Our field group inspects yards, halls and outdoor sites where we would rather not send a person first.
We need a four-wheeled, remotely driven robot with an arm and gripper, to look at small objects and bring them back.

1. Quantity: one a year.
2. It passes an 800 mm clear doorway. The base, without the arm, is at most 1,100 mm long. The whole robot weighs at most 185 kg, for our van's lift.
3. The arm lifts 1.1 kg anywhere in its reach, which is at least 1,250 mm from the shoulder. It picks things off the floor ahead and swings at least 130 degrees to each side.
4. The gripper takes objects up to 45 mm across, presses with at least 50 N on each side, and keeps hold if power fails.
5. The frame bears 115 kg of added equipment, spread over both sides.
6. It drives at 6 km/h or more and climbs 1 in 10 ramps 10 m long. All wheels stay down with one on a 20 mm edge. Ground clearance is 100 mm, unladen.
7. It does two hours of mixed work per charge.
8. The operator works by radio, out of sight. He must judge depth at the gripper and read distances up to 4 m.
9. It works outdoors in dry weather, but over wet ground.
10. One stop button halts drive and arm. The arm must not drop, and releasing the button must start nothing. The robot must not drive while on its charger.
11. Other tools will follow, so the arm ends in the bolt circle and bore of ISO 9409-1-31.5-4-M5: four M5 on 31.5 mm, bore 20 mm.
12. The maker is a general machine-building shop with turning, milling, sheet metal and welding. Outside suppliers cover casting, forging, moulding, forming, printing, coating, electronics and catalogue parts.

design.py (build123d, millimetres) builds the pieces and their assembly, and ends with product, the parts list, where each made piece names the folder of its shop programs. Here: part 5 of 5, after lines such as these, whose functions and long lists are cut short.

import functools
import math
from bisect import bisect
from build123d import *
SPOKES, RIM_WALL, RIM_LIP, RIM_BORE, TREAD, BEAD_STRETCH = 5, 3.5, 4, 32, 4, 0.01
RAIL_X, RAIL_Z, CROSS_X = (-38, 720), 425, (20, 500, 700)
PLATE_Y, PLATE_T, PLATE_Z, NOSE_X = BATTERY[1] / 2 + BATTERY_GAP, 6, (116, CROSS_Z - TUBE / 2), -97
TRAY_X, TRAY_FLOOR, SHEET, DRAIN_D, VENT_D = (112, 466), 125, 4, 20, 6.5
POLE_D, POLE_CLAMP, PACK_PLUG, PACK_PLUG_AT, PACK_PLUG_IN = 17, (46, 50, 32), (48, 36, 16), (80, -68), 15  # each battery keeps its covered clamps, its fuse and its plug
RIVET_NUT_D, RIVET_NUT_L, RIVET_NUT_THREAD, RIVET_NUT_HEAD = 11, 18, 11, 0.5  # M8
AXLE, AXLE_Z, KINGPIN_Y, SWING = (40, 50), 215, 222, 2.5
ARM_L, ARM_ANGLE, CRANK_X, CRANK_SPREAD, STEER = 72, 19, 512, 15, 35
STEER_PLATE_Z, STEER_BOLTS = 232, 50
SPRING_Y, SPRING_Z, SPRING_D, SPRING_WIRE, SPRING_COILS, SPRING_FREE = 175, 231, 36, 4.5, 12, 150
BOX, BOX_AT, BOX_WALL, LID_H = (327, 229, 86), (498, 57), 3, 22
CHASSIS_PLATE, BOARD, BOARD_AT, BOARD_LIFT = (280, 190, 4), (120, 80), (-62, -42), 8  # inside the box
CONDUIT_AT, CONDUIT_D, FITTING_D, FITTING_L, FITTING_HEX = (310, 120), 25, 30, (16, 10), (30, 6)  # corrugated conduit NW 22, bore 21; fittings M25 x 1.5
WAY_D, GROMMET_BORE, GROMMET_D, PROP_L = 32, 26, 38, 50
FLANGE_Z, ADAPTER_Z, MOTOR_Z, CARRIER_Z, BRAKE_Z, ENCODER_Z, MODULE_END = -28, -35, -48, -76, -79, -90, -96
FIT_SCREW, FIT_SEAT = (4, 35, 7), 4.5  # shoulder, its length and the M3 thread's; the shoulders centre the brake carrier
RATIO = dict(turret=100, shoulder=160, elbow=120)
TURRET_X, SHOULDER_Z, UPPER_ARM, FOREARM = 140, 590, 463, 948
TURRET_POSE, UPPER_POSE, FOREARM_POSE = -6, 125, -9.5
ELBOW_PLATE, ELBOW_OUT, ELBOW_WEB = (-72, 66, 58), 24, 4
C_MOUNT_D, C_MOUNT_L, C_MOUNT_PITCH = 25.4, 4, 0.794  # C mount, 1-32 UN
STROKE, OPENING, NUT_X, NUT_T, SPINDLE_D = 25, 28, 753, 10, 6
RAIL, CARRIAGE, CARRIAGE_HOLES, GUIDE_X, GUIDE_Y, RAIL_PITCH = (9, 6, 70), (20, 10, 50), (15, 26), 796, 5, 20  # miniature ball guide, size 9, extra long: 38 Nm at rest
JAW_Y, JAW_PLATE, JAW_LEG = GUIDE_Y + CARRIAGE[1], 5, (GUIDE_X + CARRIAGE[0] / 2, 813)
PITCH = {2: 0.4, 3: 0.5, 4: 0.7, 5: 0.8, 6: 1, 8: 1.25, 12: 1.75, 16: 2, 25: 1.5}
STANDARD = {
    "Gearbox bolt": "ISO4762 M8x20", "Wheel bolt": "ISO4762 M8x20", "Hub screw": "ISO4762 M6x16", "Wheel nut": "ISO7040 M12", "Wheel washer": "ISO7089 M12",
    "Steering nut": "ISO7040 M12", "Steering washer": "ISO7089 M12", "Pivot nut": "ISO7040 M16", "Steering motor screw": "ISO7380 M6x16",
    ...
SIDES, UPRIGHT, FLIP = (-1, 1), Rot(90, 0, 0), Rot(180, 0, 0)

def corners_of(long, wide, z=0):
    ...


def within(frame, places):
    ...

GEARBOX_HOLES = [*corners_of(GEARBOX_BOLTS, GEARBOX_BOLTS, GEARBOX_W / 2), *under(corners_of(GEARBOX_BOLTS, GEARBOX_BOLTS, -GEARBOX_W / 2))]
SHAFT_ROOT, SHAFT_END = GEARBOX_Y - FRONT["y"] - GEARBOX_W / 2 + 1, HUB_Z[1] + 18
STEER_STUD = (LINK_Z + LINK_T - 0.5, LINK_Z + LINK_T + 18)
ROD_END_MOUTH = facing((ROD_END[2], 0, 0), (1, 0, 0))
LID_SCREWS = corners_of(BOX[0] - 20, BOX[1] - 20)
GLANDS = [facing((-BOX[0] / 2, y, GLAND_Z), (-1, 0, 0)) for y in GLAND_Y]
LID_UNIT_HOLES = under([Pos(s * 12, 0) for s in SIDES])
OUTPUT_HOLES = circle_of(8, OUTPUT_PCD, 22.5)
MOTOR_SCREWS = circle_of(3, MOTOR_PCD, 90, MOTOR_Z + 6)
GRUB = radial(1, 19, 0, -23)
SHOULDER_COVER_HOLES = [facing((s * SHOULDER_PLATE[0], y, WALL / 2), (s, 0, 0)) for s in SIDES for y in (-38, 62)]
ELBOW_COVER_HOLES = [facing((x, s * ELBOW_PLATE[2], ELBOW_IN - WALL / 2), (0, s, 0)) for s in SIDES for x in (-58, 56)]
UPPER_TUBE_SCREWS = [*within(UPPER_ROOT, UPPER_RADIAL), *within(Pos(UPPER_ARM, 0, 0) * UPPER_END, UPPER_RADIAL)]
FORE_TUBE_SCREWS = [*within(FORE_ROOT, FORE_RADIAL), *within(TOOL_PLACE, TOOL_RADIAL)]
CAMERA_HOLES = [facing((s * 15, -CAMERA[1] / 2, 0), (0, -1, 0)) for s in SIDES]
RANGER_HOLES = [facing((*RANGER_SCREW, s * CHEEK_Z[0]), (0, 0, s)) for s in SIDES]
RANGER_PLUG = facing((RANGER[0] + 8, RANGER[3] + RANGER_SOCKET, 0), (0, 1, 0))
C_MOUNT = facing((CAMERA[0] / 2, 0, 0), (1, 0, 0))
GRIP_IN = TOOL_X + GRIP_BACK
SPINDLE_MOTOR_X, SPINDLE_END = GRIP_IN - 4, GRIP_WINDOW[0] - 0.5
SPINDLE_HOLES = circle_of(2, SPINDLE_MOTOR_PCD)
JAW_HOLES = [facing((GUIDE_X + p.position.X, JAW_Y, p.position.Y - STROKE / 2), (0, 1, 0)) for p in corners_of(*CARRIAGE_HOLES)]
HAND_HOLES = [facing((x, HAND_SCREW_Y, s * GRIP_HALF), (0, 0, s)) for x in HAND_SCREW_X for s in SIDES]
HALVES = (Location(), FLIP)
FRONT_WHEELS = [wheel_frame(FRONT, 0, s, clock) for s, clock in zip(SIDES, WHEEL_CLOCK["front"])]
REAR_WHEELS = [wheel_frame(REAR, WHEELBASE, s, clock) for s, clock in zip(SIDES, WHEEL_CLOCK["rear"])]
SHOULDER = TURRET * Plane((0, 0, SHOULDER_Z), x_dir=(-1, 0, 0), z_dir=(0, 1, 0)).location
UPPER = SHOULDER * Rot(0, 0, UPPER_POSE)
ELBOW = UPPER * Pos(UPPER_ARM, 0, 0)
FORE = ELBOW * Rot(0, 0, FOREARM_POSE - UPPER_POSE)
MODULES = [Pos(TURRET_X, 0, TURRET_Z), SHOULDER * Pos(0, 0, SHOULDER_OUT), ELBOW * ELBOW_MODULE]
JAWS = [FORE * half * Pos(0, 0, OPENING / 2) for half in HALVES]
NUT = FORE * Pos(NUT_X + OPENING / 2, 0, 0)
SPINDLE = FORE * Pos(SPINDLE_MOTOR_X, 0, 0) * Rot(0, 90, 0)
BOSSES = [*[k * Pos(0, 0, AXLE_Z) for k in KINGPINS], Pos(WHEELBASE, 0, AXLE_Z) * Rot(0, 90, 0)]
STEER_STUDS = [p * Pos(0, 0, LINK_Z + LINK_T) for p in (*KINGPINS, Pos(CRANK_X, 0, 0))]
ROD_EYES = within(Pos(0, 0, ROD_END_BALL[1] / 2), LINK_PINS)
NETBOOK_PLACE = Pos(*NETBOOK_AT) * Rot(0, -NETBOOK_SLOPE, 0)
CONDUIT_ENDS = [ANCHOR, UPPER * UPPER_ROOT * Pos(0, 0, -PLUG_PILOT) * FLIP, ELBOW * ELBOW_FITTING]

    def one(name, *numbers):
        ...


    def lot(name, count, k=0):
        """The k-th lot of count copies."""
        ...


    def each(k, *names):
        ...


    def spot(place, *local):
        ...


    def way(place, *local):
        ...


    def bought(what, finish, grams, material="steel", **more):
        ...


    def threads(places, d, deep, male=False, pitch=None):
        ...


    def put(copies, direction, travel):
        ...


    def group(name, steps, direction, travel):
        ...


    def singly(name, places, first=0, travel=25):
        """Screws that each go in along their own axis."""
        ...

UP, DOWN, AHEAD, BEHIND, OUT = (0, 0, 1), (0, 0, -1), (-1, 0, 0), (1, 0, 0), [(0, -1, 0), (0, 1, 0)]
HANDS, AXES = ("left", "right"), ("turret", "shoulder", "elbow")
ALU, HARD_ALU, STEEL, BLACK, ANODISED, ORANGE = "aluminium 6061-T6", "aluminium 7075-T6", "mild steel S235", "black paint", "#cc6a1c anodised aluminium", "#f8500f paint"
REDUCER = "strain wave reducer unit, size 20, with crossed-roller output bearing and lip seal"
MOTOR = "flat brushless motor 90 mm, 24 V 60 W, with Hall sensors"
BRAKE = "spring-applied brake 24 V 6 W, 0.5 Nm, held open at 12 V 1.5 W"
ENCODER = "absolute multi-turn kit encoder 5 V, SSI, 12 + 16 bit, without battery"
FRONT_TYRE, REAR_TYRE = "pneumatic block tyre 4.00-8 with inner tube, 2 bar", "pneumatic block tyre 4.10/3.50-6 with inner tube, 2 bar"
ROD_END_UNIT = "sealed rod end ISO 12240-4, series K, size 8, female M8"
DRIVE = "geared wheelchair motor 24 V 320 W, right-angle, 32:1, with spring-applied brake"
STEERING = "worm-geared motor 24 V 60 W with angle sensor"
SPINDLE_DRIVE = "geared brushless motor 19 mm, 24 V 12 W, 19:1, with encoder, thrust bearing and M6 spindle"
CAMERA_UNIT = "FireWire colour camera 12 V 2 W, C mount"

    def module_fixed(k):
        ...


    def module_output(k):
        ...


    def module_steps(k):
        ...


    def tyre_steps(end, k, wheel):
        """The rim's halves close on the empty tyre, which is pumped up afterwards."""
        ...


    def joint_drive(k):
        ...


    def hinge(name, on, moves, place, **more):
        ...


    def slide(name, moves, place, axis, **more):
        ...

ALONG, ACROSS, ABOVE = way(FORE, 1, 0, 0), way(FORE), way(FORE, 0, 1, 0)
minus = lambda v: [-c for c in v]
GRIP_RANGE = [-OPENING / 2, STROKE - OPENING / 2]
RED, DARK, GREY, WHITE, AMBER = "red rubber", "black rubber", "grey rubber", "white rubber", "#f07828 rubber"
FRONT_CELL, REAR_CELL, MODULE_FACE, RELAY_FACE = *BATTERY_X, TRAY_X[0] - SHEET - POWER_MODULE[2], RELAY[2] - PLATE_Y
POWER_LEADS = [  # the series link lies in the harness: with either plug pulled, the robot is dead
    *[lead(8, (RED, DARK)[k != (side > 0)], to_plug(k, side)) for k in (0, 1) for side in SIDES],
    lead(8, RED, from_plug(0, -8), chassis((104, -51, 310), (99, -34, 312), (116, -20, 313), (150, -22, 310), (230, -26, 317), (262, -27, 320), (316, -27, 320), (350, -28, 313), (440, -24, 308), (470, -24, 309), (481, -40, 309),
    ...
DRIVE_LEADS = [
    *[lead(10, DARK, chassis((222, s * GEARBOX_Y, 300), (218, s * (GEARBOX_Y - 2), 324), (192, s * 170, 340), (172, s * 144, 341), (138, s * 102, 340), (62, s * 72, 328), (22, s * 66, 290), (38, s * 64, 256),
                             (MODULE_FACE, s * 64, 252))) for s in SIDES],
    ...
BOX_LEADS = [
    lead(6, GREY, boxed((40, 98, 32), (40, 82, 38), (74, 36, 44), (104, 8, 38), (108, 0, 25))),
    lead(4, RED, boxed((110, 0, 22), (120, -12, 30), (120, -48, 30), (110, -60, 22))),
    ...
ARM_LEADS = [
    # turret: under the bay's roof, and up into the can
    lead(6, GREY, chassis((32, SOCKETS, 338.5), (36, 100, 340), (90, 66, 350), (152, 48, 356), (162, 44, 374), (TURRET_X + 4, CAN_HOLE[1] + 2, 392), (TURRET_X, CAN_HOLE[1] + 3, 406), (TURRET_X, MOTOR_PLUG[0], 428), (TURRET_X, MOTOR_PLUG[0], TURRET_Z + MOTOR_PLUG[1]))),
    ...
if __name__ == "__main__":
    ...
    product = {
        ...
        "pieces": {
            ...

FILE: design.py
            **{name: {"bought": designation, "finish": "blackened steel" if name in ("Shell screw", "Shell washer", "Skirt screw", "Hoop bolt", "Base bolt", "Deck screw") else "zinc steel"} for name, designation in STANDARD.items()},
            "Inner ring": {"bought": "BEARING 6003"}, "Outer ring": {"bought": "BEARING 6003"},
            "O-ring": {"bought": "ORING 56x1.5", "material": "rubber NBR"},
            "Gland": {"bought": "GLAND M16", "finish": "#d8d8d4 plastic"},
            "Front tyre": bought(FRONT_TYRE, "#8a8e93 rubber", 2300, "rubber"),
            "Rear tyre": bought(REAR_TYRE, "#8a8e93 rubber", 1400, "rubber"),
            "Drive unit": bought(DRIVE, BLACK, 8600, threads=threads(GEARBOX_HOLES, 8, 18)),
            "Drive shaft": bought(DRIVE, "steel", 620, threads=threads([Pos(0, 0, SHAFT_END)], 12, 16, True)),
            "Key": bought("parallel key DIN 6885 A 6x6x32", "steel", 9),
            "Bush": bought("flanged sintered bronze bush 20x23x21.5", "bronze", 22, "sintered bronze"),
            "Rod end": bought(ROD_END_UNIT, "zinc steel", 38, threads=threads([ROD_END_MOUTH], 8, 17)), "Rod end ball": bought(ROD_END_UNIT, "steel", 9),

            "Rivet nut": bought("blind rivet nut M8, 11 x 18, reduced head", "zinc steel", 5, threads=threads([Pos(0, 0, RIVET_NUT_THREAD - RIVET_NUT_L)], 8, RIVET_NUT_THREAD)),
            "Battery strap": bought("polyester lashing strap 25 mm with cam buckle, 250 daN", "black fabric", 90, "fabric"),
            "Battery pad": bought("self-adhesive EPDM foam strip 25 x 6", "black rubber", 3, "foam"), "Door pad": bought("self-adhesive EPDM foam strip 25 x 12", "black rubber", 6, "foam"),
            "Conduit fitting": bought("straight fitting for corrugated conduit NW 22, M25 x 1.5, IP66", "black plastic", 12, "PA6", threads=threads([Pos()], CONDUIT_D, FITTING_L[1], True)),
            "Fitting nut": bought("lock nut M25 x 1.5", "black plastic", 3, "PA6", threads=threads([Pos(0, 0, 5)], CONDUIT_D, 5)),
            "Spring reel": bought("spring reel 15 N with 0.6 m of cord", "black plastic", 90, "PA6"),
            "Deck grommet": bought("open rubber grommet for a hole of 32 in a panel of 4", DARK, 5, "rubber"),
            "Box grommet": bought("membrane grommet IP65 for a hole of 32 in a panel of 7, pierced for ten leads", DARK, 6, "rubber"),
            "Guide rod": bought("hardened dowel pin ISO 8734 6 x 55", "steel", 12), "Trunnion": bought("hardened dowel pin ISO 8734 5 x 12", "steel", 2),
            "Jaw rail": bought("rail for miniature ball guide, size 9, 70 long", "stainless steel", 25),
            "Jaw carriage": bought("ball carriage for miniature guide, size 9, extra long, with retained balls", "stainless steel", 34, threads=threads(JAW_HOLES, 3, 3.5)),
            "Steering motor": bought(STEERING, "dark grey paint", 2500, threads=threads(corners_of(STEER_BOLTS, STEER_BOLTS), 6, 14)),
            "Steering shaft": bought(STEERING, "steel", 190, threads=threads([Pos(0, 0, STEER_STUD[1])], 12, 15.5, True)),
            "Battery": bought("sealed lead gel battery 12 V 60 Ah", "#55585c plastic", 20800, "PP"),
            "Plus clamp": bought("battery pole clamp, plus, with 100 A cube fuse and insulating cover", "red plastic", 110, "PA6"),
            "Minus clamp": bought("battery pole clamp, minus, with insulating cover", "black plastic", 70, "PA6"),
            "Battery plug": bought("two-pole battery connector 120 A, keyed and finger-proof, socket half", "red plastic", 45, "PC"),
            "Harness plug": bought("two-pole battery connector 120 A, keyed and finger-proof, plug half", "red plastic", 45, "PC"),
            "Power module": bought("wheelchair power module 24 V 2 x 70 A with steering and brake outputs and inhibit input", BLACK, 1700, "aluminium"),
            "Charge relay": bought("two-pole relay 16 A with screw ears, coil 24 V 0.5 W", "black plastic", 35, "PA6"),
            "Contactor": bought("main contactor 100 A, coil 12 V 4 W, with mirror contact", "black plastic", 350, "PA6"),
            "Main fuse": bought("strip fuse 80 A in holder", "black plastic", 70, "PA6"),
            "Fuse block": bought("blade fuse block with negative bus, fuses 3 A, 10 A, 15 A and 30 A", "black plastic", 90, "PA6"),
            "Joint controller": bought("CAN positioning controller 24 V 10 A with brake output, SSI input and separate logic supply", BLACK, 330, "aluminium"),
            "Gripper controller": bought("CAN positioning controller 24 V 2 A with separate logic supply", BLACK, 45, "aluminium"),
            "CAN adapter": bought("USB to CAN adapter 5 V 0.5 W", "#55585c plastic", 25, "ABS"),
            "Converter": bought("fused DC-DC converter 24 V to 12 V 5 A, adjustable", "aluminium", 180, "aluminium"),
            "Radio modem": bought("radio modem 869 MHz 12 V 2 W", "#3a5f9a paint", 120, "aluminium"),
            "Box": bought("enclosure IP65 327 x 229, base, with holes cut", "#dcdee4 plastic", 780, "PC", threads=[*threads(within(Pos(0, 0, BOX[2]), LID_SCREWS), 4, 12), *threads(GLANDS, 16, BOX_WALL, pitch=1.5)]),
            "Lid": bought("enclosure lid IP65 327 x 229, with gasket and holes cut", "#e4e6ec plastic", 360, "PC"),
            "Board standoff": bought("hexagon standoff M3 x 8, male and female", "brass", 2, "brass", threads=[*threads([Pos(0, 0, 0)], 3, 3.5, True), *threads([Pos(0, 0, BOARD_LIFT)], 3, 6)]),
            "Carrier standoff": bought("spacer tube 4.2 x 7 x 28", "aluminium", 2, "aluminium"),
            "Carrier screw": bought("precision shoulder screw 4 x 35, M3", "stainless steel", 5, threads=threads([Pos(0, 0, -FIT_SCREW[1])], 3, FIT_SCREW[2], True)),
            "Cover standoff": bought("hexagon standoff M4 x 50, male and female", "zinc steel", 15, threads=[*threads([Pos(0, 0, 0)], 4, 2 * SHEET, True), *threads([Pos(0, 0, PROP_L)], 4, 8)]),
            "Main switch": bought("double-pole rocker switch 22 x 30, 24 V 16 A", "black plastic", 14, "PA6"),
            "Arm switch": bought("momentary rocker switch 16 x 20, 24 V 10 A", "black plastic", 6, "PA6"),
            "WLAN unit": bought("wireless LAN adapter 5 V 2 W", "white plastic", 70, "ABS", threads=threads(LID_UNIT_HOLES, 3, 8)),
            "Reversing camera": bought("USB camera 5 V 1 W on a gooseneck", "black plastic", 110, "ABS", threads=threads(LID_UNIT_HOLES, 3, 8)),
            "Netbook": bought("netbook computer 12 V 36 W with ExpressCard/34 slot", "#eef0f8 plastic", 1100, "ABS"),
            "FireWire card": bought("IEEE 1394a host adapter, ExpressCard/34, with six-pin port and jack for bus power 12 V 1.5 A", "black plastic", 30, "ABS"),
            "Antenna": bought("rod antenna 869 MHz with M6 stud", "black rubber", 70, "PA6", threads=threads([Pos(0, 0, 0)], 6, 12, True)),
            "Knob": bought("star knob 24 with M8 x 16 stud", "black plastic", 16, "PA6", threads=threads([Pos(0, 0, 0)], 8, 16, True)),
            "Stop button": bought("latching stop button 24 V 2 A, M12 x 1", "black plastic", 18, "PA6", threads=threads([Pos(0, 0, 0)], 12, 12, True, 1)),
            "Charging socket": bought("three-pole charging socket 24 V 8 A with sunk sleeves, IP67 unmated, M12 x 1", "black plastic", 12, "PA6", threads=threads([Pos(0, 0, 0)], 12, 18, True, 1)),
            "Socket gasket": bought("sealing washer 12 x 21 x 1, EPDM", DARK, 1, "rubber"),
            "Blanking plug": bought("blanking plug 10", "#8a8a86 rubber", 1, "rubber"),
            "Circular spline": bought(REDUCER, "#77787c steel", 610), "Flexspline": bought(REDUCER, "steel", 270, threads=threads(OUTPUT_HOLES, 6, 11)),
            "Wave generator": bought(REDUCER, "steel", 100, threads=threads([GRUB[0] * Pos(0, 0, 0.5)], 4, 5)),
            "Stator": bought(MOTOR, "aluminium", 390, threads=threads(within(Pos(0, 0, -6), MOTOR_SCREWS), 5, 7)), "Rotor": bought(MOTOR, "zinc steel", 260),
            "Brake": bought(BRAKE, "blackened steel", 150), "Brake disc": bought(BRAKE, "steel", 20),
            "Encoder": bought(ENCODER, "black plastic", 12, "PA6"), "Code wheel": bought(ENCODER, "black plastic", 4, "PA6"),
            "Grip switch": bought("flat Hall switch 8 x 7 x 29, 24 V", "black plastic", 3, "PA6"),
            "Camera": bought(CAMERA_UNIT, BLACK, 180, "aluminium", threads=[*threads(CAMERA_HOLES, 3, 8), *threads([C_MOUNT], C_MOUNT_D, C_MOUNT_L + 1, pitch=C_MOUNT_PITCH)]),
            "Camera lens": bought("C-mount lens 8 mm f/1.4", BLACK, 70, "aluminium", threads=threads([Pos()], C_MOUNT_D, C_MOUNT_L, True, C_MOUNT_PITCH)),
            "Camera sleeve": bought(CAMERA_UNIT, "#2f8fe0 paint", 35, "aluminium"),
            "Rangefinder": bought("laser rangefinder 5 m, 12 V 2 W, output 4 to 20 mA", BLACK, 250, "zinc", threads=[*threads(RANGER_HOLES, 3, 7), *threads([RANGER_PLUG], 12, 10, True, 1)]),
            "Sensor plug": bought("moulded M12 sensor plug", "#f07828 plastic", 15, "TPU", threads=threads([Pos()], 12, 8, pitch=1)),
            "Cable tie": bought("cable tie 4.8 x 200", "white plastic", 2, "PA6"),
            "Spindle motor": bought(SPINDLE_DRIVE, "blackened steel", 105, threads=threads(SPINDLE_HOLES, 2, 5)),
            "Spindle": bought(SPINDLE_DRIVE, "stainless steel", 12, threads=threads([Pos(0, 0, SPINDLE_END - SPINDLE_MOTOR_X)], SPINDLE_D, SPINDLE_END - GRIP_IN, True)),
        },
        "bodies": {
            "chassis": one("Battery tray"),
            **{f"{hand} wheel": [*each(k, "Drive shaft", "Key", "Front hub", "Front rim", "Front inner rim", "Front tyre", "Wheel washer", "Wheel nut", "Wheel cap"),
                                 *lot("Wheel bolt", 4, k), *lot("Rim screw", SPOKES, k)] for k, hand in enumerate(HANDS)},
            "axle": [*each(0, "Axle beam", "Steering plate", "Steering motor"), *lot("Axle boss", 3), *lot("Bush", 6), *lot("Spring seat", 2), *one("Spring spigot", 2, 4), *lot("Steering motor screw", 4)],
            "crank": [*each(0, "Steering shaft", "Steering crank"), *each(2, "Steering washer", "Steering nut"), *one("Link pin", 1, 3), *one("Rod end ball", 1, 3)],
            **{f"{hand} knuckle": [*each(k, "Kingpin", "Stub axle", "Steering arm", "Steering washer", "Steering nut", "Bearing spacer"), *each(2 * k + 1, "Link pin", "Rod end ball"), *lot("Inner ring", 2, k),
                                   *each(k + 2, "Wheel washer", "Wheel nut")] for k, hand in enumerate(HANDS)},
            **{f"{hand} tie rod": [*each(k, "Tie rod"), *lot("Rod end", 2, k), *lot("Tie rod nut", 2, k)] for k, hand in enumerate(HANDS)},
            **{f"{hand} rear wheel": [*each(k, "Rear hub", "Rear rim", "Rear inner rim", "Rear tyre", "Outer ring spacer"), *lot("Outer ring", 2, k), *lot("Hub screw", SPOKES, k),
                                      *lot("Rim screw", SPOKES, k + 2), *each(k + 2, "Wheel cap")] for k, hand in enumerate(HANDS)},
            "turret": [*module_output(0), *each(0, "Turntable", "Foot", "Shoulder plate", "Shoulder cover"), *lot("Foot screw", 12), *lot("Dowel", 2), *lot("Shoulder plate screw", 4), *lot("Cover screw", 4), *module_fixed(1)],
            "upper arm": [*module_output(1), *each(0, "Upper bracket", "Bracket strip", "Upper tube", "Elbow housing", "Elbow cover"), *lot("Strip screw", 2), *lot("Upper plug", 2), *lot("Upper plug screw", 12),
                          *lot("Tube screw", 12), *lot("Cover screw", 4, 1), *one("Conduit collar"), *one("Conduit fitting", 2), *one("Fitting nut", 2), *module_fixed(2)],
            "forearm": [*module_output(2), *each(0, "Forearm bracket", "Fore plug", "Forearm tube", "Tool flange", "Camera bracket", "Rangefinder", "Sensor plug", "Gripper body", "Spindle motor"),
                        *each(0, "Grip switch", "Grip switch screw", "Gripper cover", "Gripper belly"),
                        *lot("Fore plug screw", 4), *lot("Tube screw", 4, 3), *lot("Tube screw", 4, 4), *lot("Camera screw", 4), *lot("Tool screw", 4), *lot("Rail screw", 6), *lot("Hand screw", 8),
                        *[c for k in (0, 1) for c in each(k, "Cable tie", "Camera", "Camera lens", "Camera sleeve", "Rangefinder screw", "Spindle motor screw", "Guide rod", "Jaw rail")]],
            **{f"{axis} rotor": each(k, "Rotor", "Wave generator", "Wave generator screw", "Brake disc", "Code wheel") for k, axis in enumerate(AXES)},
            "spindle": one("Spindle"), "nut": [*one("Trunnion nut"), *lot("Trunnion", 2)],
            **{f"{hand} jaw": [*each(k, "Jaw", "Jaw carriage", "Finger"), *lot("Jaw screw", 4, k), *lot("Finger screw", 4, k), *one("Magnet") * k] for k, hand in enumerate(HANDS[::-1])},
        },
        "joins": [
            # the frame, the axle, the knuckles, the hoop and the arm's cradle are MIG-welded
            *[[plate, other, "weld"] for plate in lot("Side plate", 2) for other in (*each(0, "Battery tray", "Bay floor", "Bulkhead", "Nose plate", "Tail tube"), *lot("Cross tube", 2))],
            *[[rail, other, "weld"] for rail in lot("Rail", 2) for other in (*lot("Cross tube", 2), "Tail tube-1")],
            ["Pivot boss-1", "Bulkhead-1", "weld"], *[[spacer, "Hoop-1", "weld"] for spacer in lot("Hoop spacer", 2)],
            *[[f"Skirt bracket-{k}", f"Battery door-{k}", "weld"] for k in (1, 2)],
            *[[p, f"Rail-{k + 1}", "weld"] for k in (0, 1) for p in (*lot("Short post", 2, k), *each(k, "Long post"))],
            *[[p, "Tail tube-1", "weld"] for p in (*lot("Short post", 2, 2), *one("Spring spigot", 1, 3))],
            *[[p, "Nose plate-1", "weld"] for p in lot("Long post", 2, 1)],
            *[[p, "Axle beam-1", "weld"] for p in (*lot("Axle boss", 3), *lot("Spring seat", 2), "Steering plate-1")],
            *[[f"Spring spigot-{2 * k}", f"Spring seat-{k}", "weld"] for k in (1, 2)],
            *[[f"Stub axle-{k}", f"Kingpin-{k}", "weld"] for k in (1, 2)],
            *[[p, f"Arm beam-{k + 1}", "weld"] for k in (0, 1) for p in (*lot("Cleat", 2, k), *lot("Controller shelf", 2))],
            *[[f"Rivet nut-{k + 1}", tube, "crimp"] for k, tube in enumerate(one("Rail", 1, 1, 1, 1, 2, 2, 2, 2) + one("Tail tube", 1, 1) + one("Arm beam", 1, 1, 2, 2) + one("Rail", 1, 1, 1, 1, 2, 2, 2, 2))],
            *[[bush, f"Axle boss-{k + 1}", "press"] for k in range(3) for bush in lot("Bush", 2, k)],
            *[[ring, f"Rear hub-{k + 1}", "press"] for k in (0, 1) for ring in lot("Outer ring", 2, k)],
            *[[f"{end} tyre-{k}", f"{end} {half}-{k}", "press"] for end in ("Front", "Rear") for half in ("rim", "inner rim") for k in (1, 2)],  # on their bead seats
            *[[lever_copy, stud, "press"] for lever_copy, stud in zip([*lot("Steering arm", 2), "Steering crank-1"], [*lot("Kingpin", 2), "Steering shaft-1"])],
            *[[f"Wheel cap-{k + 1}", rim_copy, "press"] for k, rim_copy in enumerate((*lot("Front rim", 2), *lot("Rear rim", 2)))],
            *[[f"Key-{k}", f"Drive shaft-{k}", "press"] for k in (1, 2)],
            *[[f"Code wheel-{k}", f"Rotor-{k}", "press"] for k in (1, 2, 3)],  # a push fit on the flat
            *[[pin, host, "press"] for name, host in (("Trunnion", "Trunnion nut-1"), ("Dowel", "Foot-1")) for pin in lot(name, 2)],
            *[[switch, "Box-1", "snap"] for switch in each(0, "Main switch", "Arm switch")],
            ["Blanking plug-1", "Left shell-1", "press"],
            *[[ring, "Deck-1", "snap"] for ring in (*lot("Deck grommet", 2), "Box grommet-1")],
            *[[end, tube, "glue"] for ends, tube in ((lot("Upper plug", 2), "Upper tube-1"), (each(0, "Fore plug", "Tool flange"), "Forearm tube-1")) for end in ends],  # epoxy fills the play
            ["Magnet-1", "Jaw-2", "glue"],
            *[[*each(k, clamp, "Battery"), "clamp"] for clamp in ("Plus clamp", "Minus clamp") for k in (0, 1)],
            *[[*each(k, plug_half, "Battery"), "rests"] for plug_half in ("Battery plug", "Harness plug") for k in (0, 1)],  # they lie on the lids, on their short, stiff leads
            *[[*each(k, "Harness plug", "Battery plug"), "press"] for k in (0, 1)],  # the contacts' springs hold them together
            ["FireWire card-1", "Netbook-1", "press"],  # in its slot's connector
            ["Battery strap-1", "Battery tray-1", "tie"],  # its buckle draws it down on the batteries' lids
            *[[*each(k, pad, plate), "glue"] for pad, plate in (("Battery pad", "Side plate"), ("Door pad", "Battery door")) for k in (0, 1)],
            *[["Netbook-1", wedge, "glue"] for wedge in lot("Wedge", 2)],  # it lifts off: self-adhesive hook-and-loop tape holds it
            *[[tie, other, "tie"] for tie in lot("Cable tie", 2) for other in each(0, "Forearm tube", "Camera bracket")],
        ],
        "joints": [
            *[{**hinge(f"{hand} wheel", "chassis", f"{hand} wheel", FRONT_WHEELS[k]), "axis": [0, -1, 0]} for k, hand in enumerate(HANDS)],
            hinge("axle swing", "chassis", "axle", BOSSES[2], range=[-SWING, SWING]),
            hinge("steering", "axle", "crank", STEER_STUDS[2], range=[-STEER, STEER]),
            *[hinge(f"{hand} kingpin", "axle", f"{hand} knuckle", BOSSES[k]) for k, hand in enumerate(HANDS)],
            *[hinge(f"{hand} tie rod", "crank", f"{hand} tie rod", ROD_EYES[2 * k]) for k, hand in enumerate(HANDS)],
            *[{**hinge(f"{hand} rear wheel", f"{hand} knuckle", f"{hand} rear wheel", REAR_WHEELS[k]), "axis": [0, -1, 0]} for k, hand in enumerate(HANDS)],
            hinge("turret", "chassis", "turret", MODULES[0], range=[-150 - TURRET_POSE, 150 - TURRET_POSE]),
            hinge("shoulder", "turret", "upper arm", MODULES[1], range=[5 - UPPER_POSE, 130 - UPPER_POSE]),
            hinge("elbow", "upper arm", "forearm", ELBOW * Pos(0, 0, ELBOW_OUT), range=[-145 + UPPER_POSE - FOREARM_POSE, UPPER_POSE - FOREARM_POSE]),
            *[{**hinge(f"{axis} rotor", on, f"{axis} rotor", MODULES[k] * Pos(0, 0, MOTOR_Z)), "axis": way(MODULES[min(k, 1)])} for k, (axis, on) in enumerate(zip(AXES, ("chassis", "turret", "upper arm")))],
            slide("grip", "nut", NUT, ALONG, range=GRIP_RANGE),
            hinge("spindle", "forearm", "spindle", SPINDLE),
            *[slide(f"{hand} jaw", f"{hand} jaw", JAWS[k] * Pos(GUIDE_X, GUIDE_Y + RAIL[1] / 2, -STROKE / 2), way(JAWS[k]), range=GRIP_RANGE) for k, hand in enumerate(HANDS[::-1])],
        ],
        "stops": [{"joint": "axle swing", "at": s * SWING, "between": ["Axle beam-1", f"Side plate-{k + 1}"]} for k, s in enumerate(SIDES)],
        "loops": [
            *[{"between": [f"{hand} tie rod", f"{hand} knuckle"], "at": spot(ROD_EYES[2 * k + 1]), "axis": [0, 0, 1]} for k, hand in enumerate(HANDS)],
            *[{"between": [f"{hand} jaw", "nut"], "type": "slot", "at": spot(NUT * HALVES[k], 0, JAW_Y + JAW_PLATE / 2, 0), "axis": ABOVE, "along": way(JAWS[k], 0.5 ** 0.5, 0, -0.5 ** 0.5)} for k, hand in enumerate(HANDS[::-1])],
        ],
        "couples": [
            *[{"follows": f"{axis} rotor", "drive": axis, "ratio": -RATIO[axis], "between": each(k, "Wave generator", "Flexspline"), "unit": True} for k, axis in enumerate(AXES)],
            {"follows": "spindle", "drive": "grip", "ratio": -360 / PITCH[SPINDLE_D], "between": ["Spindle-1", "Trunnion nut-1"]},
        ],
        "springs": [{"copy": f"Spring-{k + 1}", "from": ["chassis", [CROSS_X[2], s * SPRING_Y, PLATE_Z[1]]], "to": ["axle", [CROSS_X[2], s * SPRING_Y, SPRING_Z]]} for k, s in enumerate(SIDES)],
        "rolls": {"along": [-1, 0, 0], "driven_by": "left wheel",
                  "wheels": [[f"{hand} {kind}", f"{end} tyre-{k + 1}"] for kind, end in (("wheel", "Front"), ("rear wheel", "Rear")) for k, hand in enumerate(HANDS)]},
        "drives": [
            *[{"joint": f"{hand} wheel", "by": each(k, "Drive unit", "Drive shaft"), "rated": 19, "peak": 60, "speed": 750, "brake": True} for k, hand in enumerate(HANDS)],
            {"joint": "steering", "by": each(0, "Steering motor", "Steering shaft"), "rated": 30, "peak": 60, "speed": 60},
            *[joint_drive(k) for k in range(3)],
            {"joint": "grip", "by": each(0, "Spindle motor", "Spindle"), "rated": 290, "peak": 470, "speed": 8},
        ],
        "tools": [{"on": "Finger-1", "at": spot(FORE, FOREARM - 20, 0, 0), "payload_kg": 1.1}],
        "carries": [{"on": lot("Rail", 2), "newtons": 1130}],
        # 24 V, 80 A: two gel batteries, each with a 100 A fuse on its plus pole and a plug, in series through the harness; main fuse, contactor.
        #   behind the contactor: power module, 2 x 70 A, held to 80 A in all: both wheel motors with their brakes (10 mm leads), the steering motor and its angle sensor (7 mm); commands from the board (5 mm)
        #   behind the contactor and a 30 A fuse (8 mm): three joint controllers, 10 A each: motor, Hall sensors and brake (6 mm, and 3 mm on from the motor's plug), absolute encoder (4 mm)
        #   behind the contactor and a 3 A fuse (4 mm): gripper controller, 2 A: spindle motor with its encoder (4 mm) and the reference switch (3 mm)
        #   ahead of the contactor: the charging socket, 8 A, on a 10 A fuse and the charge relay (5 mm). The charger's plug bridges the third pole to minus and so pulls the relay in,
        #     whose first pole joins the socket's plus, dead until then, and whose second closes the power module's inhibit (3 mm): no driving on the charger's lead
        #   ahead of the contactor: on a 15 A fuse and the main switch's first pole (6 mm) the converters, and beside the CAN pair (5 mm) the logic of all four controllers
        # 12 V, 2 x 5 A: two fused converters feed the netbook (6 mm) and the jack of its FireWire card (3 mm), which powers and reads both stereo cameras (one six-core chain, 4 mm),
        #   and the interface board with the radio modem and the rangefinder (5 mm), which the board reads
        # 5 V, 0.5 A: the board's own regulator; the netbook's USB feeds the wireless LAN adapter, the reversing camera and the CAN adapter
        # Stop: the button (4 mm) feeds a self-holding relay on the board, which carries the contactor's coil (5 mm, with the mirror contact) and the power module's enable. Once it has dropped, only the arm switch
        #   sets it again, and only while the mirror contact shows the contactor open
        # One CAN bus joins the netbook, the board and the four controllers. The fused leads hold their return, which ends on the fuse block's negative bus
        # Eight leads run in the shoulder's conduit, six through the upper tube and four over the elbow
        "cables": [*POWER_LEADS, *DRIVE_LEADS, *BOX_LEADS, *ARM_LEADS],
        "order": [
            {"put": one("Battery tray")},
            *[put(each(k, "Side plate"), OUT[k], 40) for k in (0, 1)], put(one("Bay floor"), DOWN, 100),
            *group("bulkhead", [{"put": one("Bulkhead")}, put(one("Pivot boss"), BEHIND, 50)], DOWN, 200), put(one("Nose plate"), AHEAD, 30),
            put([*lot("Cross tube", 2), "Tail tube-1"], UP, 50), put(lot("Rail", 2), UP, 50),
            *[put([*each(k, "Long post"), *lot("Short post", 2, k)], OUT[k], 130) for k in (0, 1)],
            put(lot("Short post", 2, 2), BEHIND, 30), put(lot("Long post", 2, 1), AHEAD, 30), put(one("Spring spigot", 1, 3), DOWN, 260),
            *[put([*lot("Rivet nut", 4, k), *one("Rivet nut", *range(15 + 4 * k, 19 + 4 * k))], OUT[k], 70) for k in (0, 1)], put(one("Rivet nut", 9, 10), BEHIND, 50),
            put(lot("Stop bolt", 2), AHEAD, 40), put(lot("Stop nut", 2), BEHIND, 70), put(one("Spring reel"), BEHIND, 90), put(lot("Reel screw", 2), BEHIND, 90),

            *group("axle", [{"put": one("Axle beam")}, put(lot("Axle boss", 2), UP, 70), put(one("Axle boss", 3), AHEAD, 70), put(one("Steering plate"), AHEAD, 40), put(lot("Spring seat", 2), BEHIND, 30),
                            put(one("Spring spigot", 2, 4), UP, 40), put(one("Bush", 1, 3), UP, 30), put(one("Bush", 2, 4), DOWN, 30), put(one("Bush", 5), BEHIND, 100), put(one("Bush", 6), AHEAD, 160),
                            *[step for k, hand in enumerate(HANDS) for step in group(f"{hand} knuckle", [{"put": each(k, "Kingpin")}, put(each(k, "Stub axle"), OUT[k], 50)], DOWN, 160)],
                            put(lot("Steering arm", 2), UP, 40), put(lot("Steering washer", 2), UP, 40), put(lot("Steering nut", 2), UP, 40), put(lot("Spring", 2), UP, 30)], DOWN, 260),
            put(one("Pivot pin"), AHEAD, 122.5), put(one("Pivot nut"), BEHIND, 90), put(each(0, "Steering motor", "Steering shaft"), DOWN, 160),
            {"put": lot("Steering motor screw", 4), "path": [[0, 0, 25], [70, 0, 0], [0, 0, 200]]},
            *[{"put": [copy], "path": [[0, 0, 32], [70, 0, 0], [0, 0, 200]]} for copy in ("Steering crank-1", "Steering washer-3", "Steering nut-3")],
            *[step for k, hand in enumerate(HANDS) for step in group(f"{hand} tie rod", [
                {"put": each(k, "Tie rod")}, *[end for n, away in ((2 * k, OUT[1 - k]), (2 * k + 1, OUT[k])) for end in (put(each(n, "Tie rod nut"), away, 25), put(each(n, "Rod end", "Rod end ball"), away, 25))]], UP, 15)],
            put(one("Link pin", 1, 3), UP, 220),
            *[{"put": one("Link pin", 2 * k + 2), "path": [[0, 0, 45], [0, s * 160, 0]]} for k, s in enumerate(SIDES)],

            *[step for k in (0, 1) for step in (
                put(each(k, "Drive unit", "Drive shaft"), OUT[k], 200), {"put": lot("Gearbox bolt", 4, k), "path": [[0, -60 * SIDES[k], 0], [20, 0, 0], [0, 0, 330]]}, put(each(k, "Key"), way(FRONT_WHEELS[k], 1, 0, 0), 15),
                put(each(k, "Front hub"), OUT[k], 80), put(each(k, "Wheel washer"), OUT[k], 30), put(each(k, "Wheel nut"), OUT[k], 30))],
            *[{"put": one(unit), "path": [[0, 60, 0], [-45, 0, 0], [0, 0, 300]]} for unit in ("Fuse block", "Charge relay")], {"put": each(0, "Contactor", "Main fuse"), "path": [[0, 40, 0], [-200, 0, 0]]},
            {"put": one("Bay screw", *range(5, 13)), "path": [[0, 70, 0], [18, 0, 0], [0, 0, 300]]},
            {"put": one("Joint controller"), "path": [[0, -20, 0], [0, 0, 12], [-200, 0, 0]]}, put(lot("Bay screw", 4), OUT[0], 35),
            {"put": one("Power module"), "path": [[-10, 0, 0], [0, 0, 330]]}, {"put": lot("Power module screw", 4), "path": [[-150, 0, 0], [0, 0, 300]]},
            put(one("Bay roof"), UP, 90), put(lot("Roof screw", 2), UP, 50),

            *group("cradle", [{"put": one("Arm beam")}, put(lot("Controller shelf", 2), BEHIND, 30), put(one("Arm beam", 2), BEHIND, 30), put(one("Cleat", 1, 3), OUT[0], 20), put(one("Cleat", 2, 4), OUT[1], 20),
                              put(one("Rivet nut", *range(11, 15)), UP, 25)], UP, 60),
            put(lot("Cleat shim", 4), DOWN, 40), *[put(lot("Cleat screw", 4, k), OUT[k], 50) for k in (0, 1)],
            put(one("Joint controller", 2, 3), UP, 60), put(lot("Controller screw", 8), UP, 50),
            *group("arm base", [{"put": one("Base plate")}, put(one("Turret collar"), DOWN, 20), *module_steps(0), put(one("Turret can"), DOWN, 100), put(lot("Can screw", 4), DOWN, 100)], UP, 130),
            put(lot("Base bolt", 4), UP, 30),
            put(one("Turntable"), UP, 20), put(lot("Output screw", 8), UP, 25),
            *group("shoulder", [{"put": one("Foot")}, put(lot("Dowel", 2), UP, 25), put(one("Shoulder plate"), UP, 20), put(lot("Shoulder plate screw", 4), DOWN, 30)], UP, 20),
            put(lot("Foot screw", 12), UP, 25), *module_steps(1),
            *group("upper arm", [
                {"put": one("Upper bracket")}, put(one("Bracket strip"), ACROSS, 90), put(lot("Strip screw", 2), ACROSS, 90),
                put(one("Conduit collar"), way(UPPER, 1, 0, 0), 20), put(one("Upper plug"), way(UPPER, 1, 0, 0), 30), put(lot("Upper plug screw", 6), way(UPPER, -1, 0, 0), 100),
                put(one("Upper tube"), way(UPPER, 1, 0, 0), 40),
                *group("elbow", [{"put": one("Elbow housing")}, put(one("Upper plug", 2), way(UPPER, -1, 0, 0), 20), put(lot("Upper plug screw", 6, 1), way(UPPER, 1, 0, 0), 30)], way(UPPER, 1, 0, 0), 40),
                *singly("Tube screw", within(UPPER, UPPER_TUBE_SCREWS), 0, 60)], ACROSS, 80),
            put(lot("Output screw", 8, 1), ACROSS, 110), *module_steps(2),
            *group("forearm", [{"put": one("Forearm bracket")}, put(one("Fore plug"), ALONG, 20), put(lot("Fore plug screw", 4), minus(ALONG), 30), put(one("Forearm tube"), ALONG, 30), put(one("Tool flange"), ALONG, 30),
                               *singly("Tube screw", within(FORE, FORE_TUBE_SCREWS), 12, 12)], minus(ACROSS), 40),
            put(lot("Forearm screw", 8), minus(ACROSS), 50),
            *group("gripper", [{"put": one("Gripper body")}, *group("nut", [{"put": one("Trunnion nut")}, put(one("Trunnion"), minus(ABOVE), 15), put(one("Trunnion", 2), ABOVE, 15)], ABOVE, 40),
                               put(lot("Guide rod", 2), minus(ALONG), 60), put(each(0, "Spindle motor", "Spindle"), minus(ALONG), 70), put(lot("Spindle motor screw", 2), ALONG, 90)], ALONG, 90),
            put(lot("Tool screw", 4), ALONG, 95), put(one("Grip switch"), minus(ABOVE), 20), put(one("Grip switch screw"), minus(ABOVE), 25),
            *[step for k, face in enumerate((ABOVE, minus(ABOVE))) for step in (put(each(k, "Jaw rail"), face, 20), put(lot("Rail screw", 3, k), face, 20), put(each(k, "Jaw carriage"), way(JAWS[k]), 70))],
            put(one("Jaw"), ABOVE, 40), put(lot("Jaw screw", 4), ABOVE, 20),
            *group("left jaw", [{"put": one("Jaw", 2)}, put(one("Magnet"), ABOVE, 30)], minus(ABOVE), 40), put(lot("Jaw screw", 4, 1), minus(ABOVE), 20),
            put(one("Gripper cover"), ABOVE, 50), put(one("Gripper belly"), minus(ABOVE), 50), *singly("Hand screw", [FORE * half * p for half in HALVES for p in HAND_HOLES]),
            *[step for k in (0, 1) for step in (put(each(k, "Finger"), way(JAWS[k]), 30), put(lot("Finger screw", 4, k), way(JAWS[k]), 30))],
            *group("camera head", [{"put": one("Camera bracket")}, put(one("Rangefinder"), ABOVE, 70), *singly("Rangefinder screw", within(FORE, RANGER_HOLES), 0, 60), put(one("Sensor plug"), ABOVE, 20),
                                   *[put(each(k, "Camera", "Camera sleeve"), ABOVE, 60) for k in (0, 1)], put(lot("Camera screw", 4), minus(ABOVE), 80), put(lot("Camera lens", 2), ALONG, 20)], ABOVE, 40),
            {"put": lot("Cable tie", 2), "in_place": "tied"},
            put(one("Shoulder cover"), minus(ACROSS), 100),
            *group("elbow cover", [{"put": one("Elbow cover")}, put(one("Conduit fitting", 2), way(CONDUIT_ENDS[2]), 20), put(one("Fitting nut", 2), way(CONDUIT_ENDS[2], 0, 0, -1), 20)], ACROSS, 100),
            *singly("Cover screw", [*within(SHOULDER, SHOULDER_COVER_HOLES), *within(ELBOW, ELBOW_COVER_HOLES)]),

            {"group": "deck", "steps": [{"put": one("Deck")}, put(each(0, "Conduit guide", "Conduit anchor"), DOWN, 20), put(lot("Guide screw", 4), DOWN, 130), put(one("Conduit fitting"), BEHIND, 30), put(one("Fitting nut"), AHEAD, 30)]},
            {"put": ["@deck"], "path": [[0, 0, 130], [460, 0, 0]]},
            put([*lot("Deck screw", 2), *lot("Cover standoff", 2), *lot("Deck grommet", 2)], UP, 20), put(lot("Wedge", 2), UP, 40), put(lot("Wedge screw", 4), UP, 45),
            put(one("Antenna"), UP, 16), {"put": one("Antenna nut"), "path": [[0, 0, -58], [0, -260, 0]]},
            *group("box", [{"put": one("Box")}, put(each(0, "Main switch", "Arm switch"), OUT[1], 25), put(lot("Gland", 2), AHEAD, 15), put(one("Chassis plate"), UP, 100)], UP, 40),
            put([*lot("Box screw", 4), "Box grommet-1"], UP, 100), put([*lot("Converter", 2), *each(0, "Radio modem", "Gripper controller", "CAN adapter")], UP, 100), put(lot("Unit screw", 10), UP, 100),
            put(lot("Board standoff", 4), UP, 100), put(one("Interface board"), UP, 100), put(lot("Board screw", 4), UP, 100),
            *group("lid", [{"put": one("Lid")}, put(lot("Lid gasket", 2), UP, 10), put(each(0, "WLAN unit", "Reversing camera"), UP, 20), put(lot("Lid unit screw", 4), DOWN, 35)], UP, 30),
            put(lot("Lid screw", 4), UP, 40), *group("netbook", [{"put": one("Netbook")}, put(one("FireWire card"), way(NETBOOK_PLACE, -1, 0, 0), 80)], UP, 60),

            # the batteries get their clamps and plugs on the bench; they go in last through the left door, and are plugged in by hand
            *[{"put": each(k, "Battery pad"), "path": [[0, -20 * s, 0], [REAR_CELL - FRONT_CELL, 0, 0], [0, 280 * s, 0]]} for k, s in enumerate(SIDES)],
            *[{"group": f"{end} battery", "steps": [{"put": each(k, "Battery")}, put(each(k, "Plus clamp", "Minus clamp", "Battery plug"), UP, 40)]} for k, end in enumerate(("front", "rear"))],
            {"put": ["@front battery"], "path": [[REAR_CELL - FRONT_CELL, 0, 0], [0, -420, 0]]},
            {"put": one("Harness plug"), "path": [[-PACK_PLUG_IN - 2, 0, 0], [0, 42, 2], [260, 0, 0], [0, -260, 0]]},
            put(["@rear battery"], OUT[0], 420), {"put": one("Harness plug", 2), "path": [[PACK_PLUG_IN + 1, 0, 0], [0, -220, 2]]}, {"put": one("Battery strap"), "in_place": "tied"},
            *[step for k, hand in enumerate(HANDS) for step in (*group(f"{hand} door", [{"put": each(k, "Battery door")}, put(each(k, "Skirt bracket"), OUT[k], 20), put(each(k, "Door pad"), OUT[1 - k], 20)], OUT[k], 130), put(lot("Door screw", 4, k), OUT[k], 130))],

            *group("rear cover", [{"put": one("Rear cover")}, put(one("Stop button"), UP, 40), put(one("Panel nut"), DOWN, 30)], BEHIND, 170),
            put(one("Shell washer", 7, 8), BEHIND, 30), put(one("Shell screw", 7, 8), BEHIND, 30),
            *group("hoop", [{"put": one("Hoop")}, put(lot("Hoop spacer", 2), AHEAD, 30)], BEHIND, 70), put(lot("Hoop bolt", 2), BEHIND, 90),
            put(one("Front cover"), AHEAD, 220), put(one("Shell washer", 9, 10), AHEAD, 60), put(lot("Knob", 2), AHEAD, 60),
            *group("left shell", [{"put": one("Left shell")}, put(each(0, "Socket gasket", "Blanking plug"), OUT[0], 45), put(one("Charging socket"), OUT[0], 45), put(one("Panel nut", 2), OUT[1], 50)], OUT[0], 120),
            put(one("Right shell"), OUT[1], 120),
            *[put(copies, OUT[k], 80) for k in (0, 1) for copies in (lot("Shell washer", 3, k), [*lot("Shell screw", 3, k), *lot("Skirt screw", 2, k)])],
            *[step for k, hand in enumerate(HANDS) for step in (
                *group(f"{hand} front wheel", tyre_steps("Front", k, k), OUT[k], 120), put(lot("Wheel bolt", 4, k), OUT[k], 40),
                *group(f"{hand} rear wheel", [{"put": each(k, "Rear hub")}, put(each(2 * k, "Inner ring", "Outer ring"), OUT[k], 60), put(each(k, "Outer ring spacer", "Bearing spacer"), OUT[k], 50),
                                              put(each(2 * k + 1, "Inner ring", "Outer ring"), OUT[k], 20), *group(f"{hand} rear tyre", tyre_steps("Rear", k, k + 2), OUT[k], 80),
                                              put(lot("Hub screw", SPOKES, k), OUT[1 - k], 70)], OUT[k], 100),
                put(each(k + 2, "Wheel washer"), OUT[k], 30), put(each(k + 2, "Wheel nut"), OUT[k], 30), put(one("Wheel cap", k + 1, k + 3), OUT[k], 15))],
        ],
        "show": [
            {"move": {"left wheel": 150, "right wheel": 150, "grip": GRIP_RANGE[1]}, "seconds": 1.2},
            {"move": {"turret": -TURRET_POSE, "shoulder": -103, "elbow": 76}, "seconds": 1.6},
            {"move": {"grip": -8}, "seconds": 0.6},
            {"move": {"shoulder": -30, "elbow": 40}, "seconds": 1.2},
            {"move": {"turret": 75, "steering": 30}, "seconds": 1.2},
            {"move": {"turret": 0, "shoulder": 0, "elbow": 0, "steering": 0}, "seconds": 1.2},
        ],
        "spec": {"grams": 165000, "volts": 24, "size": [None, 710, None], "work": [{"drive": "grip", "by": "motor", "out": "right jaw", "travel": STROKE, "newtons": 50, "rated": 290}]},
    }
